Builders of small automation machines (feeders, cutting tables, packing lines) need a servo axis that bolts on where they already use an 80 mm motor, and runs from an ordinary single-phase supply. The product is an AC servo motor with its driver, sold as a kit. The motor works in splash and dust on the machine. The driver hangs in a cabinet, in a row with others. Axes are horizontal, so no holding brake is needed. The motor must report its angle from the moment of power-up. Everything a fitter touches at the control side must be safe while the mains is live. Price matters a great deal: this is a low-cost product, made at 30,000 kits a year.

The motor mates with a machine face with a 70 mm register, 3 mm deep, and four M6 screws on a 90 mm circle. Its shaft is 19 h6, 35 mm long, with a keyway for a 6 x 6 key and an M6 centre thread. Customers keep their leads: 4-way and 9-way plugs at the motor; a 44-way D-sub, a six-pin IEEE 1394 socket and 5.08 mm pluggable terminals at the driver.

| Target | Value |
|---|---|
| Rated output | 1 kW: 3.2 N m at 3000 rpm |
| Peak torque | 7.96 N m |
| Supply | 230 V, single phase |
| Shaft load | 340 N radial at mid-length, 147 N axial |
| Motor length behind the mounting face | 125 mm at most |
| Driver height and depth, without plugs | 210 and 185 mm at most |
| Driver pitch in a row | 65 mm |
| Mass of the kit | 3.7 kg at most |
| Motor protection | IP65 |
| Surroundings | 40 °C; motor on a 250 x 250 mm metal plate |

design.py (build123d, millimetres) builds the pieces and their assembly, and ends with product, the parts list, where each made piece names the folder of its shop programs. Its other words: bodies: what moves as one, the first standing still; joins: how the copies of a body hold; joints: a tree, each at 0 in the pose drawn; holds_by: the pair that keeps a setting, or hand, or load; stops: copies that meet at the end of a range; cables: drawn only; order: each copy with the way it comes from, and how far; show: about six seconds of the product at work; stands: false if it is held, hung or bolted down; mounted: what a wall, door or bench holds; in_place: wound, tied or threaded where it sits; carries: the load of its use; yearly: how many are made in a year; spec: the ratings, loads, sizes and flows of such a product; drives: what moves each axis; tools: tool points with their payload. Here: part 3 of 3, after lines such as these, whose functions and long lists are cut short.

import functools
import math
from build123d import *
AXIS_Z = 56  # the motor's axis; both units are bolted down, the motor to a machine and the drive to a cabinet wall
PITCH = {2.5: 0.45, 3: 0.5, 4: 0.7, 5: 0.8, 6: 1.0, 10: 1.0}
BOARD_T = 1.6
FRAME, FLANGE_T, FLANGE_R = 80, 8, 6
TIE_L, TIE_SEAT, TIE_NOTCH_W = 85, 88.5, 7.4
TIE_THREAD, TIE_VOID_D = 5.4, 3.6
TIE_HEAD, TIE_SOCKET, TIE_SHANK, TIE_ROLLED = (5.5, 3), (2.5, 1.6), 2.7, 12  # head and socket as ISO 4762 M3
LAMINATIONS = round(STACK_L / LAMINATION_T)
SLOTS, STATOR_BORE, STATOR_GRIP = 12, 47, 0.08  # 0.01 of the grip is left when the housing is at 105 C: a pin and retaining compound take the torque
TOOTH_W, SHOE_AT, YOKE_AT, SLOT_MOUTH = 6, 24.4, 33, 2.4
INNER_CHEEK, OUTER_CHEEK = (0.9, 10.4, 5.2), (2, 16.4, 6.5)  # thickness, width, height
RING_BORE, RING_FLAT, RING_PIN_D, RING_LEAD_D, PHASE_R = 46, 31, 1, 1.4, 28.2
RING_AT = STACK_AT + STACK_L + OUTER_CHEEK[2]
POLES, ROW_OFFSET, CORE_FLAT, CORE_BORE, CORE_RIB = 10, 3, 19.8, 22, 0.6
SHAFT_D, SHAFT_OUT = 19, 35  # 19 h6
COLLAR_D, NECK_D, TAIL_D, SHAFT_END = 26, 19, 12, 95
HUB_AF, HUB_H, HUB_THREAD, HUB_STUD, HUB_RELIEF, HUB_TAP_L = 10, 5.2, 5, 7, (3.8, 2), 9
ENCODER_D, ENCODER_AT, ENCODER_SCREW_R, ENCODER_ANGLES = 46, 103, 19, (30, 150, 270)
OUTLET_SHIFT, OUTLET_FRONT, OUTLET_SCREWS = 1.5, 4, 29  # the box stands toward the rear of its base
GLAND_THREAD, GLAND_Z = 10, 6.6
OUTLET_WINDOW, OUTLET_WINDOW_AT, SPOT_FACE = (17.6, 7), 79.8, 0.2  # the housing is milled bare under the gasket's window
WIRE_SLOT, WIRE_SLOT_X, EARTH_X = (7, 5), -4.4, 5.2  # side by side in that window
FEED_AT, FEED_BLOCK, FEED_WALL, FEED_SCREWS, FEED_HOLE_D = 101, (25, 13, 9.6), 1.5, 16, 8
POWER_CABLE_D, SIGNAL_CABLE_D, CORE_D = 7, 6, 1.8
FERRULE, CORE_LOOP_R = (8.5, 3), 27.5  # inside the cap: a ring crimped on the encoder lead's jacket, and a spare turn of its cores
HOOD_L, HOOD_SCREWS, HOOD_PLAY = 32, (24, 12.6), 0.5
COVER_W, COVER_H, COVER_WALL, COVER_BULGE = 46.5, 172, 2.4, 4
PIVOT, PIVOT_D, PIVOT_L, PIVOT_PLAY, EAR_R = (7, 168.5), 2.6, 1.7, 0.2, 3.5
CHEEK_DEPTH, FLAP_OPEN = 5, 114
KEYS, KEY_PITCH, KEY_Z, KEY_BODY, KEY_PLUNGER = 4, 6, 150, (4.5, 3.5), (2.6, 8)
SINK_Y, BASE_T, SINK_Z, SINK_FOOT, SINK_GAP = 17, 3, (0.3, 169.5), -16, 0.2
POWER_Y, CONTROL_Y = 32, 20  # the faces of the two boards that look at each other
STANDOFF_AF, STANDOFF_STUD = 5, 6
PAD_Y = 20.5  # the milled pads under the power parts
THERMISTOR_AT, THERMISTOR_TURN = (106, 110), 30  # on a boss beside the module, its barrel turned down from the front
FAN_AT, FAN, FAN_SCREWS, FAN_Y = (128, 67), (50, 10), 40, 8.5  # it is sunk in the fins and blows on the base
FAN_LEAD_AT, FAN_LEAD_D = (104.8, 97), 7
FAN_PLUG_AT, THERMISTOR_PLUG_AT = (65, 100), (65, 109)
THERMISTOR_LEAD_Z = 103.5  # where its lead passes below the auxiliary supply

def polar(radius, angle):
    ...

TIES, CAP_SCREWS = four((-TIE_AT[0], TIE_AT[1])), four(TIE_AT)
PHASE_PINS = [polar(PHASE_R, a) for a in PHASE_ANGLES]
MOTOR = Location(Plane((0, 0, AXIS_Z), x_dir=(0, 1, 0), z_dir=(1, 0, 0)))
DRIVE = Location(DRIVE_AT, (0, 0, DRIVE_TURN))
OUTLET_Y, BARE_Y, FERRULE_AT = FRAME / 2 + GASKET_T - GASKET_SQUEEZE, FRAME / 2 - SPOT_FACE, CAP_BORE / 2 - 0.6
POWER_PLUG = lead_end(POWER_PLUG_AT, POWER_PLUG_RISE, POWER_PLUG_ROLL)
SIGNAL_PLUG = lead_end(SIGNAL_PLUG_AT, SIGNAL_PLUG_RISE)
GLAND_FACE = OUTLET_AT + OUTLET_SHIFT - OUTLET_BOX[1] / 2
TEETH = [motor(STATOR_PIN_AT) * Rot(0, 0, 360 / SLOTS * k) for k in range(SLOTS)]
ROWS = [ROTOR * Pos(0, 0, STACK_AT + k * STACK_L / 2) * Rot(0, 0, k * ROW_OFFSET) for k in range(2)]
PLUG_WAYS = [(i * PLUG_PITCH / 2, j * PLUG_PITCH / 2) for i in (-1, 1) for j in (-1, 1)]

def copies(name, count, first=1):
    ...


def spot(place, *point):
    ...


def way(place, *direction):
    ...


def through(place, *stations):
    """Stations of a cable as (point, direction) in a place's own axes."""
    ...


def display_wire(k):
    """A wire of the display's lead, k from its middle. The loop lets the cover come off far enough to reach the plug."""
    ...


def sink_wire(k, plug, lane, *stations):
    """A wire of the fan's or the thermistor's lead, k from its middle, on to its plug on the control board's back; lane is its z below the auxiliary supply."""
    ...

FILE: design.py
def fan_wire(k):
    x, z = FAN_LEAD_AT
    return sink_wire(k, FAN_PLUG_AT, FAN_PLUG_AT[1], ((x, FAN_Y - 1, FAN_AT[1] + FAN[0] / 2 - k), (0, 0, 1)), ((x, SINK_Y - BASE_T - 1, z), (0, 1, 0)), ((x, SINK_Y + 1.5, z), (0, 1, 0)), ((x - 7, PAD_Y + 1.5, z + 1), (-1, 0, 0.2)))


def thermistor_wire(k):
    (x, z), (dx, dz) = THERMISTOR_AT, polar(1, 180 + THERMISTOR_TURN)
    return sink_wire(k, THERMISTOR_PLUG_AT, THERMISTOR_LEAD_Z, ((x + 9.6 * dx, PAD_Y + 1.5, z + 9.6 * dz), (dx, 0, dz)))


def power_core(k):
    """U, V and W pass the bush and the ring's flat to their pads; the earth ends in its tag."""
    start, x, top = ((1.3 - 0.9 * k if k < 3 else 1.3, GLAND_AT + (1.3 if k < 3 else -0.5), GLAND_FACE + 1), (0, 0, 1)), WIRE_SLOT_X + (1 - k) * CORE_D, RING_AT + BOARD_T
    if k == 3:
        return through(MOTOR, start, ((EARTH_X - 4.3, BARE_Y + 5, OUTLET_WINDOW_AT), (0, -1, 0)))
    return through(MOTOR, start, ((x, FRAME / 2, OUTLET_WINDOW_AT - 0.3), (0, -1, 0)), ((x, YOKE_AT + OUTER_CHEEK[0], RING_AT + 1), (0, -1, 0.4)),
                   ((x + (1 - k), RING_FLAT, top + 1.2), (1 - k, -1, 1.2)), ((*PHASE_PINS[k], top), (0, 0, -1)))


def encoder_cores():
    """From the ferrule once round the board to their plug, so that the cap can be held aside while it is plugged."""
    loop = [((*polar(CORE_LOOP_R, 90 + a), FEED_AT - a / 90), (*polar(1, 180 + a), 0)) for a in range(30, 331, 60)]
    return through(MOTOR, ((0, FERRULE_AT - FERRULE[1], FEED_AT), (-0.3, -1, 0)), *loop, ((0, ENCODER_D / 2 - 2, ENCODER_AT - 2), (0, -1, 0)))


def wound_tooth(k):
    """A segment is bonded, capped, lined and wound by itself, open on all sides."""
    sides = [way(TEETH[k], 0, y, 0) for y in (1, -1)]
    steps = [*[put(name, REAR, 10) for name in SEGMENTS[k]], *[put(name, end, 10) for name, end in zip(INSULATORS[k], (FRONT, REAR))],
             *[put(name, side, 10) for name, side in zip(LINERS[k], sides)], {"put": [COILS[k]], "in_place": "wound"}]
    return [{"group": f"tooth {k + 1}", "steps": steps}, put(f"@tooth {k + 1}", REAR, 65)]


def made(folder, material, finish, **more):
    return {"folder": folder, "material": material, "finish": finish, **more}


def bought(name, material, finish, grams, **more):
    return {"bought": name, "material": material, "finish": finish, "grams": grams, **more}


def thread(male, size, start, end):
    return {"male": male, "d": size, "pitch": PITCH[size], "from": list(start), "to": list(end)}


def put(names, direction, travel, **more):
    return {"put": [names] if isinstance(names, str) else names, "from": direction, "travel": travel, **more}


FRONT, REAR, TOP = [-1, 0, 0], [1, 0, 0], [0, 0, 1]
FACE, BACK, FAR, NEAR = way(DRIVE, -1, 0, 0), way(DRIVE, 1, 0, 0), way(DRIVE, 0, 1, 0), way(DRIVE, 0, -1, 0)
BLACK, NYLON, RUBBER, WHITE = "#2f3032 paint", "#262628 plastic", "black rubber", "#efeee8 plastic"
SEGMENTS = [copies("Stator lamination", LAMINATIONS, 1 + k * LAMINATIONS) for k in range(SLOTS)]
INSULATORS, LINERS = ([copies(name, 2, 1 + 2 * k) for k in range(SLOTS)] for name in ("Tooth insulator", "Slot liner"))
ROTOR_STACK, COILS, MAGNETS, POTTING = copies("Rotor lamination", LAMINATIONS), copies("Coil", SLOTS), copies("Magnet", 2 * POLES), ["Front potting-1", "Rear potting-1"]
ABOVE = Pos(0, 0, AXIS_Z)
GLAND_AT = OUTLET_Y + GLAND_Z
CORE_COLOURS = ("#c0281e plastic", "#e0c020 plastic", "#20409a plastic", "#5aa02c plastic")  # U, V, W, earth

product = {
    "name": "1 kW AC servo motor with drive",
    "yearly": 30000,
    "pieces": {
        "Flange": made("flange", "aluminium A380", "aluminium", inside=BLACK, threads=[thread(False, 3, (*at, FLANGE_T), (*at, FLANGE_T - TIE_THREAD)) for at in TIES]),
        "Housing": made("housing", "aluminium 6063-T6", BLACK),
        "Rear shield": made("rear_shield", "aluminium A380", BLACK),
        "Encoder cap": made("encoder_cap", "aluminium A380", BLACK),
        "Tie screw": made("tie_screw", "bolt steel 23MnB4", "blackened steel", threads=[thread(True, 3, (0, 0, -TIE_L), (0, 0, TIE_ROLLED - TIE_L))]),
        "Cap gasket": made("cap_gasket", "rubber FKM", RUBBER),
        "Label": made("label", "PET", "white plastic"),
        "Stator lamination": made("stator_lamination", "electrical steel M400-50A", "steel"),
        "Tooth insulator": made("tooth_insulator", "PBT-GF30 V0", WHITE),
        "Connection ring": made("connection_ring", "FR4", "green plastic"),
        "Shaft": made("shaft", "steel C45", "steel", threads=[thread(False, HUB_THREAD, (0, 0, SHAFT_END), (0, 0, SHAFT_END - HUB_TAP_L))]),
        "Balancing disc": made("balancing_disc", "stainless steel 304", "stainless steel"),
        "Rotor lamination": made("rotor_lamination", "electrical steel M400-50A", "steel"),
        "Magnet hub": made("magnet_hub", "brass C360", "brass", threads=[thread(True, HUB_THREAD, (0, 0, -HUB_RELIEF[1]), (0, 0, -HUB_STUD))]),
        "Encoder board": made("encoder_board", "FR4", "green plastic"),
        "Power outlet": made("power_outlet", "PA6-GF30 V0", NYLON),
        "Power outlet gasket": made("power_outlet_gasket", "rubber FKM", RUBBER),
        "Encoder outlet": made("encoder_outlet", "PA6-GF30 V0", NYLON),
        "Encoder outlet gasket": made("encoder_outlet_gasket", "rubber FKM", RUBBER),
        "Heat sink": made("heat_sink", "aluminium A380", "aluminium"),
        "Insulating sheet": made("insulating_sheet", "PC V0", "black plastic"),
        "Power board": made("power_board", "FR4", "green plastic"),
        "Control board": made("control_board", "FR4", "green plastic"),
        "Display board": made("display_board", "FR4", "green plastic"),
        "Cover": made("cover", "PC-ABS V0", "#39393b plastic"),
        "Flap": made("flap", "PC", "#4c4c52 plastic", flexible=True),  # smoked; its cheeks spring over the pivots
        "Front O-ring": {"bought": "ORING 70x1.5", "material": "rubber FKM"},
        "Rear O-ring": {"bought": "ORING 71x1.5", "material": "rubber FKM"},
        "Lip seal": bought("radial shaft seal 20 x 30 x 5 FKM", "rubber FKM", RUBBER, 3),
        "Front bearing outer": {"bought": "BEARING 6204"},
        "Front bearing inner": {"bought": "BEARING 6204"},
        "Rear bearing outer": {"bought": "BEARING 6002"},
        "Rear bearing inner": {"bought": "BEARING 6002"},
        "Retaining ring": bought("DIN 472 retaining ring 47 x 1.75", "spring steel", "blackened steel", 7, flexible=True),
        "Snap ring": bought("snap ring SW 20 for shafts, 1.2 thick", "spring steel", "blackened steel", 1, flexible=True),
        "Wave spring": bought("wave washer for a 32 bore, 0.4 thick, 3 high when free", "spring steel", "blackened steel", 1, flexible=True),
        "Coil": bought("enamelled copper wire 0.6, grade 2, class H, 74 turns", "copper", "copper", 22),
        "Slot liner": bought("slot insulation tape, aramid paper on polyester, 0.2 x 48, class F", "PET", WHITE, 0.3),
        "Front potting": bought("heat-conducting epoxy potting resin, class F", "epoxy", "black plastic", 10),
        "Rear potting": bought("heat-conducting epoxy potting resin, class F", "epoxy", "black plastic", 10),
        "Stator pin": bought("steel pin 3 m6 x 4", "steel", "steel", 0.2),
        "Magnet": bought("NdFeB N45SH bread-loaf magnet 22.2 x 11.6 x 3", "neodymium", "nickel", 4.6),
        "Magnet wrap": bought("glass-fibre banding tape with epoxy", "glass fibre", "#cfc9a6 plastic", 2.5),
        "Sensor magnet": {"bought": "MAGNET 6x2.5"},  # magnetised across its diameter
        "Earth tag": bought("ring terminal M3 for 0.75 mm2, bent up", "copper", "tin", 0.35),
        "Gland": bought("nylon cable gland M10 x 1 for 5 to 7 mm", "PA6", NYLON, 2, threads=[thread(True, GLAND_THREAD, (0, 0, 0), (0, 0, 0.5 - OUTLET_FRONT))]),
        "Grommet": bought("FKM cable grommet 5.7 x 8", "rubber FKM", RUBBER, 0.4),
        "Ferrule": bought("crimp ferrule for a cable of 6, 8.5 x 3; it takes the pull and the screen", "brass", "tin", 0.7),
        "Lead bush": bought("oblong FKM grommet 7 x 5", "rubber FKM", RUBBER, 0.2),
        "Hot sign": bought("hot-surface warning sign, self-adhesive triangle of 25", "PET", "#f2c200 plastic", 0.05),
        "Power plug": bought("4-way Mini-Universal MATE-N-LOK plug 600 V 9.5 A", "PA6", WHITE, 4),
        "Marker sleeve": bought("wire marker sleeve 3.4 x 12", "PVC", "white plastic", 0.1),
        "Encoder plug": bought("9-way Mini-Universal MATE-N-LOK plug", "PA6", WHITE, 5),
        "Plug hood": bought("strain relief for a 9-way plug, clamped on the jacket", "PA6", NYLON, 5,
                            threads=[thread(False, 2.5, (k * HOOD_SCREWS[1] / 2, 4.5, -HOOD_SCREWS[0]), (k * HOOD_SCREWS[1] / 2, -4.5, -HOOD_SCREWS[0])) for k in (-1, 1)]),
        "Control socket": bought("44-way high-density D-sub socket, right angle", "steel", "nickel", 12),
        "Control socket insert": bought("44-way high-density D-sub socket, right angle", "PBT-GF30", "black plastic", 3),
        "Encoder socket": bought("IEEE 1394 six-pin socket, upright", "steel", "nickel", 3),
        "Encoder socket insert": bought("IEEE 1394 six-pin socket, upright", "PBT-GF30", "black plastic", 1),
        "Power header": bought("11-way pluggable terminal header 5.08, 400 V 16 A, for surges of 4 kV", "PA6-GF30 V0", "#111112 plastic", 7),
        "Charge lamp": bought("3 mm red indicator lamp in a right-angle holder", "PA6", "#3a0c0c plastic", 0.4),
        "Link socket": bought("2 x 10 pin socket 2.54", "PBT-GF30", "black plastic", 1.5),
        "Link header": bought("2 x 10 pin header 2.54", "PBT-GF30", "black plastic", 1.2),
        "Link capacitor": bought("snap-in electrolytic capacitor 390 uF 400 V 105 C, 30 x 30, 3 A of ripple at 60 C", "aluminium", "#16325c plastic", 33),
        "Precharge relay": bought("relay G2RL-1A, 12 V coil, 250 V 12 A", "PBT-GF30", "black plastic", 12),
        "Auxiliary supply": bought("flyback supply module IRM-10-12, 120 to 430 V DC in, 12 V 10 W, to 85 C, reinforced insulation", "PBT-GF30", "black plastic", 33),
        "Inverter module": bought("inverter module STGIPS20K60 600 V 18 A, 35 W of heat", "epoxy", "black plastic", 13),
        "Rectifier": bought("bridge rectifier GBPC2506W, 600 V 25 A", "epoxy", "black plastic", 18),
        "Braking resistor": bought("cased wire-wound resistor 50 ohm 40 W, 150 J a pulse, with thermal fuse", "aluminium", "aluminium", 22),
        "Thermistor": bought("NTC 10k in an M3 ring lug, with lead and plug", "brass", "tin", 0.6),
        "Fan": bought("axial fan 50 x 50 x 10, 12 V 0.6 W, 18 m3/h, with lead and plug", "PBT-GF30 V0", "black plastic", 19),
        "Fan guard": bought("finger guard for a 50 mm fan", "steel", "blackened steel", 4),
        "Fan grommet": bought("slit rubber grommet 3 x 7", "rubber NBR", RUBBER, 0.2),
        "Display": bought("five-digit seven-segment display 30 x 10", "epoxy", "#2a1414 plastic", 2),
        "Key": bought("tactile switch 4.5 x 4.5 x 8", "PA6", "light grey plastic", 0.3),
        "Standoff": bought("brass standoff M3 x 12, male and female", "brass", "brass", 2,
                           threads=[thread(True, 3, (0, 0, 0), (0, 0, -STANDOFF_STUD)), thread(False, 3, (0, 0, POWER_Y - CONTROL_Y), (0, 0, POWER_Y - CONTROL_Y - 8))]),
        "Cap screw": {"bought": "ISO7380 M3x10", "finish": "blackened steel"},
        "Tag screw": {"bought": "ISO7045 M3x5"},
        "Encoder screw": {"bought": "ISO7045 M2.5x6"},
        "Power outlet screw": {"bought": "ISO7045 M3x6", "finish": "blackened steel"},
        "Encoder outlet screw": {"bought": "ISO7380 M3x14", "finish": "blackened steel"},
        "Hood screw": {"bought": "ISO7045 M2.5x8"},
        "Earth screw": {"bought": "ISO7045 M4x8"},
        "Earth washer": {"bought": "ISO7089 M4"},
        "Earth spring washer": {"bought": "DIN137 M4"},
        "Tag spring washer": {"bought": "DIN137 M3"},
        "Board spring washer": {"bought": "DIN137 M3"},
        "Resistor screw": {"bought": "ISO7045 M3x8"},
        "Thermistor screw": {"bought": "ISO7045 M3x6"},
        "Fan screw": {"bought": "ISO7045 M3x16"},
        "Module screw": {"bought": "ISO7045 M3x10"},
        "Rectifier screw": {"bought": "ISO7045 M4x12"},
        "Board screw": {"bought": "ISO7045 M3x8"},
        "Display screw": {"bought": "TAPPING 2.2x6.5"},
        "Cover screw": {"bought": "ISO7045 M3x8", "finish": "blackened steel"},
    },
    "bodies": {
        "frame": ["Flange-1"],
        "rotor": ["Shaft-1", "Snap ring-1", "Front bearing inner-1", "Rear bearing inner-1", *copies("Balancing disc", 2), *ROTOR_STACK, *MAGNETS, "Magnet wrap-1", "Magnet hub-1", "Sensor magnet-1"],
        "flap": ["Flap-1"],
    },
    # the magnet hub and the motor's screws go in with thread locker, the tie screws at 0.7 N m, and the link capacitors and the auxiliary supply are staked with silicone; neither is drawn
    "joins": [
        *[[a, b, "glue"] for stack in SEGMENTS for a, b in zip(stack, stack[1:])],  # bonding varnish
        *[[stack[LAMINATIONS // 2], "Housing-1", "glue"] for stack in SEGMENTS],
        ["Stator pin-1", "Housing-1", "press"],
        *[[name, "Housing-1", "glue"] for name in POTTING],
        *[[name, resin, "glue"] for ends in INSULATORS for name, resin in zip(ends, POTTING)],
        *[[name, resin, "glue"] for name in COILS for resin in POTTING],
        *[[name, coil, "glue"] for sides, coil in zip(LINERS, COILS) for name in sides],  # by the resin in the slots
        *[[name, "Connection ring-1", "solder"] for name in COILS],
        *[[name, "Shaft-1", "press"] for name in [*ROTOR_STACK, *copies("Balancing disc", 2)]],  # on a straight knurl, against the collar
        *[[a, b, "glue"] for k, (a, b) in enumerate(zip(ROTOR_STACK, ROTOR_STACK[1:]), 1) if k != LAMINATIONS // 2],  # bonding varnish makes one stack of each row
        ["Front bearing inner-1", "Shaft-1", "press"], ["Rear bearing inner-1", "Shaft-1", "press"],
        *[[name, ROTOR_STACK[LAMINATIONS // 4 + k // POLES * LAMINATIONS // 2], "glue"] for k, name in enumerate(MAGNETS)],  # each is bonded to all 45 sheets of its row
        ["Magnet wrap-1", "Magnet-1", "glue"],  # it is cured on all twenty
        ["Sensor magnet-1", "Magnet hub-1", "glue"],
        ["Lip seal-1", "Flange-1", "press"], ["Grommet-1", "Encoder outlet-1", "press"], ["Lead bush-1", "Housing-1", "press"], ["Fan grommet-1", "Heat sink-1", "press"],
        ["Label-1", "Housing-1", "glue"], ["Hot sign-1", "Housing-1", "glue"], ["Insulating sheet-1", "Heat sink-1", "glue"],
        *[[name, "Control board-1", "solder"] for name in ("Control socket-1", "Encoder socket-1", "Link socket-1")],
        *[[name, "Power board-1", "solder"] for name in ("Link header-1", "Power header-1", "Charge lamp-1", *copies("Link capacitor", 3), "Precharge relay-1", "Auxiliary supply-1",
                                                        "Inverter module-1", "Rectifier-1", "Braking resistor-1")],
        *[[name, "Display board-1", "solder"] for name in ("Display-1", *copies("Key", KEYS))],
    ],
    "joints": [
        {"name": "shaft", "type": "hinge", "on": "frame", "moves": "rotor", "at": [0, 0, AXIS_Z], "axis": [1, 0, 0]},
        {"name": "flap", "type": "hinge", "on": "frame", "moves": "flap", "at": spot(DRIVE, PIVOT[0], COVER_W / 2, PIVOT[1]), "axis": FAR, "range": [0, FLAP_OPEN], "holds_by": ["Flap-1", "Cover-1"]},
    ],
    "stops": [{"joint": "flap", "at": at, "between": ["Flap-1", "Cover-1"]} for at in (0, FLAP_OPEN)],
    "drives": [{"joint": "shaft", "by": ["Coil-1", "Magnet-1"], "rated": 3.2, "peak": 7.96, "speed": 18000, "brake": False}],
    "tools": [{"on": "Shaft-1", "at": [-SHAFT_OUT / 2, 0, AXIS_Z], "payload_kg": 34}],  # it has no payload: this is the shaft's rated side load of 340 N

    # Rails at mains potential, all on the power board
    #   mains   230 V AC, 9 A    L1 and L2 of the power header, through fuse, varistor and precharge thermistor or relay to the rectifier; the cabinet's stop button opens its contactor
    #   link    320 V, 22 A peak the rectifier and three capacitors; a link in the plug from P to D puts the inner braking resistor on the braking transistor, an outer one goes from P to C
    #   15 V    0.06 A           an isolating converter from 12 V: the gate drivers, and 5 V for the optocouplers' live side
    # Rails that are safe to touch, behind 7.2 mm of reinforced insulation
    #   12 V    0.42 A at 70 C   the auxiliary supply (0.85 A when cool), from the link: the relay's coil and, through the link header and a three-way JST GH plug of the control board, the fan
    #   5 V     0.5 A            a step-down converter from 12 V, through the link header: control board (3.3 V), display board by its four-wire lead, encoder through CN2
    # Motor: inverter module (18 A, 40 A peak), U, V, W and PE of the power header, power pigtail of 4 x 0.75 mm2, connection ring, earth tag on the bare housing
    # Encoder: RS-485 at CN2, encoder pigtail, encoder board
    # Earth: the heat sink's lug; PE of the power header by a boss, the shells of CN1 and CN2 by a standoff
    # Sensors: two Hall current sensors and the link's voltage, through the link header; a shunt that trips the module itself; the heat sink's thermistor, on a two-way JST GH plug of the control board
    # CN1: pulse, direction, enable, stop, two limits, home, reset, alarm, ready and arrived by optocouplers; A, B and Z, a command of 10 V either way, RS-485 to the host. No brake.
    # The extension leads from the two pigtails to the drive are cut to length for the machine, and are not plugged in.
    # The power header's 11-way plug, rated 400 V as the header is, comes loose in the box and isn't drawn.
    # The encoder pigtail's four cores are drawn as one, without their latching plug
    "cables": [
        {"d": POWER_CABLE_D, "finish": "#333335 rubber", "through": [
            *through(ABOVE, ((GLAND_FACE + 1, 0, GLAND_AT), (-1, 0, 0)), ((GLAND_FACE - 12, 0, GLAND_AT), (-1, 0, 0)), ((31, -4, 47.3), (-1, -0.2, -0.02)), ((-7, -13, 44.6), (-1, -0.1, -0.06)),
                     ((-28.5, 7, 44.2), (0, 1, 0.02)), ((-7, 28, 45.8), (1, 0, 0.04)), ((15, 16, 48.5), (0.7, -0.8, 0.25)), ((38, -14, 60.5), (1, -0.8, 0.42)), ((56, -23.3, 66.5), (1, -0.15, 0.28)))]},
        {"d": 9, "finish": "#2b2b2d rubber", "through": [*through(ABOVE, ((56, -23.3, 66.5), (1, -0.15, 0.28))), *through(POWER_PLUG, ((0, 0, -16.5), (0, 0, 1)))]},  # heat-shrink over the jacket's end
        *[{"d": CORE_D, "finish": colour, "through": through(POWER_PLUG, ((*at, -16.5), (0, 0, 1)), ((*at, 0), (0, 0, 1)))} for at, colour in zip(PLUG_WAYS, CORE_COLOURS)],
        *[{"d": CORE_D, "finish": colour, "through": power_core(k)} for k, colour in enumerate(CORE_COLOURS)],
        {"d": 2.2, "finish": "light grey plastic", "through": encoder_cores()},
        {"d": SIGNAL_CABLE_D, "finish": "#333335 rubber", "through": [
            *through(ABOVE, ((FEED_AT, 0, FERRULE_AT - FERRULE[1]), (0, 0, 1)), ((FEED_AT, 0, OUTLET_Y + FEED_BLOCK[2] + 1), (0, 0, 1)), ((84, 6, 69.3), (-1, 0.15, 0.15)), ((38, 4, 68), (-1, -0.12, -0.14)),
                     ((-3, -4.5, 60), (-1, -0.05, -0.17)), ((-21, 13, 56), (0, 1, -0.1)), ((-2, 31, 54.3), (1, 0, 0)), ((22, 14, 58), (0.6, -1, 0.12))),
            *through(SIGNAL_PLUG, ((0, 0, -HOOD_L), (0, 0, 1)), ((0, 0, HOOD_PLAY), (0, 0, 1)))]},
        *[{"d": 0.9, "finish": "light grey plastic", "through": display_wire(k)} for k in (-1.5, -0.5, 0.5, 1.5)],
        *[{"d": 1, "finish": colour, "through": fan_wire(k)} for k, colour in ((-0.55, CORE_COLOURS[0]), (0.55, "black plastic"))],
        *[{"d": 1, "finish": "black plastic", "through": thermistor_wire(k)} for k in (-0.55, 0.55)],
    ],
    "order": [
        put("Flange-1", FRONT, 30),
        put(["Front bearing outer-1", "Front bearing inner-1"], REAR, 25),
        put("Retaining ring-1", REAR, 10),
        put("Front O-ring-1", REAR, 20),
        {"group": "rotor", "steps": [
            put("Shaft-1", REAR, 20),
            *[put(name, REAR, 75) for name in ["Balancing disc-1", *ROTOR_STACK]],  # each row is pressed on as one stack, clocked by the fixture
            *[put(name, way(ROWS[k // POLES], *polar(1, 360 / POLES * k), 0), 10) for k, name in enumerate(MAGNETS)],
            put("Balancing disc-2", REAR, 30),
            {"put": ["Magnet wrap-1"], "in_place": "wound"},
            put(["Rear bearing outer-1", "Rear bearing inner-1"], REAR, 20)]},
        put("@rotor", REAR, 62),
        put("Snap ring-1", FRONT, 42),
        {"group": "stator", "steps": [
            {"group": "wound stack", "steps": [*[step for k in range(SLOTS) for step in wound_tooth(k)], put("Connection ring-1", REAR, 10)]},
            put("@wound stack", REAR, 20),
            put("Housing-1", FRONT, 70),
            put("Stator pin-1", [0, -1, 0], 8),
            *[{"put": [name], "in_place": "poured"} for name in POTTING],
            # the pigtail comes with its gland and outlet threaded on; its cores are soldered to the ring while the housing is open at the rear
            put("Lead bush-1", TOP, 10), put("Power outlet gasket-1", TOP, 10),
            put("Earth tag-1", TOP, 10), put("Tag spring washer-1", TOP, 10), put("Tag screw-1", TOP, 12),
            {"group": "power lead", "steps": [put("Power outlet-1", TOP, 10), put("Gland-1", FRONT, 12)]},
            put("@power lead", TOP, 15),
            put(copies("Power outlet screw", 2), TOP, 15)]},
        put("@stator", REAR, 92),
        {"group": "shield", "steps": [put("Rear shield-1", REAR, 10), put("Rear O-ring-1", FRONT, 15)]},
        put("Wave spring-1", REAR, 12),
        put("@shield", REAR, 25),
        put(copies("Tie screw", 4), REAR, 105),
        put("Lip seal-1", FRONT, 42),
        put("Magnet hub-1", REAR, 20),
        put("Sensor magnet-1", REAR, 10),
        put("Encoder board-1", REAR, 10),
        put(copies("Encoder screw", 3), REAR, 12),
        put("Cap gasket-1", REAR, 18),
        {"group": "cap", "steps": [  # its lead is anchored in it, and plugged to the board before it is shut
            put("Encoder cap-1", REAR, 10),
            put("Encoder outlet gasket-1", TOP, 10),
            {"group": "encoder lead", "steps": [put("Encoder outlet-1", TOP, 10), put("Grommet-1", [0, 0, -1], 13)]},
            put("@encoder lead", TOP, 15),
            put(copies("Encoder outlet screw", 2), TOP, 22),
            put("Ferrule-1", FRONT, 15)]},
        put("@cap", REAR, 20),
        put(copies("Cap screw", 4), REAR, 25),
        put("Label-1", [0, -1, 0], 10),
        put("Hot sign-1", [0, -1, 0], 10),
        *[put(name, way(POWER_PLUG, 0, 0, 1), 15) for name in copies("Marker sleeve", 4)],
        put("Power plug-1", way(POWER_PLUG, 0, 0, 1), 15),
        put("Plug hood-1", TOP, 25),
        put("Encoder plug-1", TOP, 25),
        put(copies("Hood screw", 2), [0, -1, 0], 12),
        {"group": "drive", "steps": [
            put("Heat sink-1", TOP, 10),
            put("Insulating sheet-1", FAR, 35),
            put("Fan-1", NEAR, 20), put("Fan guard-1", NEAR, 10), put(copies("Fan screw", 4), NEAR, 22), put("Fan grommet-1", FAR, 35),
            # the power parts are greased with heat-sink compound and screwed to their pads in a jig; they are soldered last, when the board is screwed down
            put(["Inverter module-1", "Rectifier-1", "Braking resistor-1", "Thermistor-1"], FAR, 35),
            put([*copies("Module screw", 2), "Rectifier screw-1", *copies("Resistor screw", 2), "Thermistor screw-1"], FAR, 40),
            {"group": "control", "steps": [
                put("Control board-1", FAR, 10), put(["Control socket-1", "Control socket insert-1"], FAR, 15), put(["Encoder socket-1", "Encoder socket insert-1"], FAR, 15), put("Link socket-1", FAR, 15)]},
            put("@control", FAR, 35),
            put(copies("Standoff", 4), FAR, 35),
            {"group": "power", "steps": [
                put("Power board-1", FAR, 10),
                put(["Link header-1", "Power header-1", *copies("Link capacitor", 3), "Precharge relay-1", "Auxiliary supply-1"], NEAR, 20),
                put("Charge lamp-1", FAR, 10)]},
            put("@power", FAR, 50),
            put("Board spring washer-1", FAR, 20),
            put(copies("Board screw", 9), FAR, 25),
            {"group": "front", "steps": [
                put("Cover-1", FACE, 10),
                {"group": "panel", "steps": [put("Display board-1", BACK, 10), put(["Display-1", *copies("Key", KEYS)], FACE, 10)]},
                put("@panel", BACK, 160),
                put(copies("Display screw", 2), BACK, 160),
                put("Flap-1", FACE, 15)]},
            put("@front", FACE, 170),
            put(copies("Cover screw", 4), FAR, 15),
            put(copies("Earth washer", 2), FACE, 10),
            put(copies("Earth spring washer", 2), FACE, 10),
            put(copies("Earth screw", 2), FACE, 15)]},
        put("@drive", FAR, 80),
    ],
    "show": [{"move": {"flap": 100}, "seconds": 1}, {"move": {"shaft": 90}, "seconds": 0.7}, {"move": {"shaft": -90}, "seconds": 0.9},
             {"move": {"shaft": 1080}, "seconds": 2.6, "steady": True}, {"move": {"flap": 0}, "seconds": 0.8}],
    "carries": [{"on": ["Shaft-1"], "newtons": 340}],
    "stands": False,
    "mounted": ["Flange-1", "Heat sink-1"],
    "spec": {"grams": 3200, "volts": 230, "watts": 1000, "mates": [["Flange-1", "PCD 90"]],
             "loads": [{"joint": "shaft", "newton_metres": 7.96}, {"on": "Shaft-1", "newtons": 147, "way": [1, 0, 0], "at": [-SHAFT_OUT, 0, AXIS_Z]}]},
}
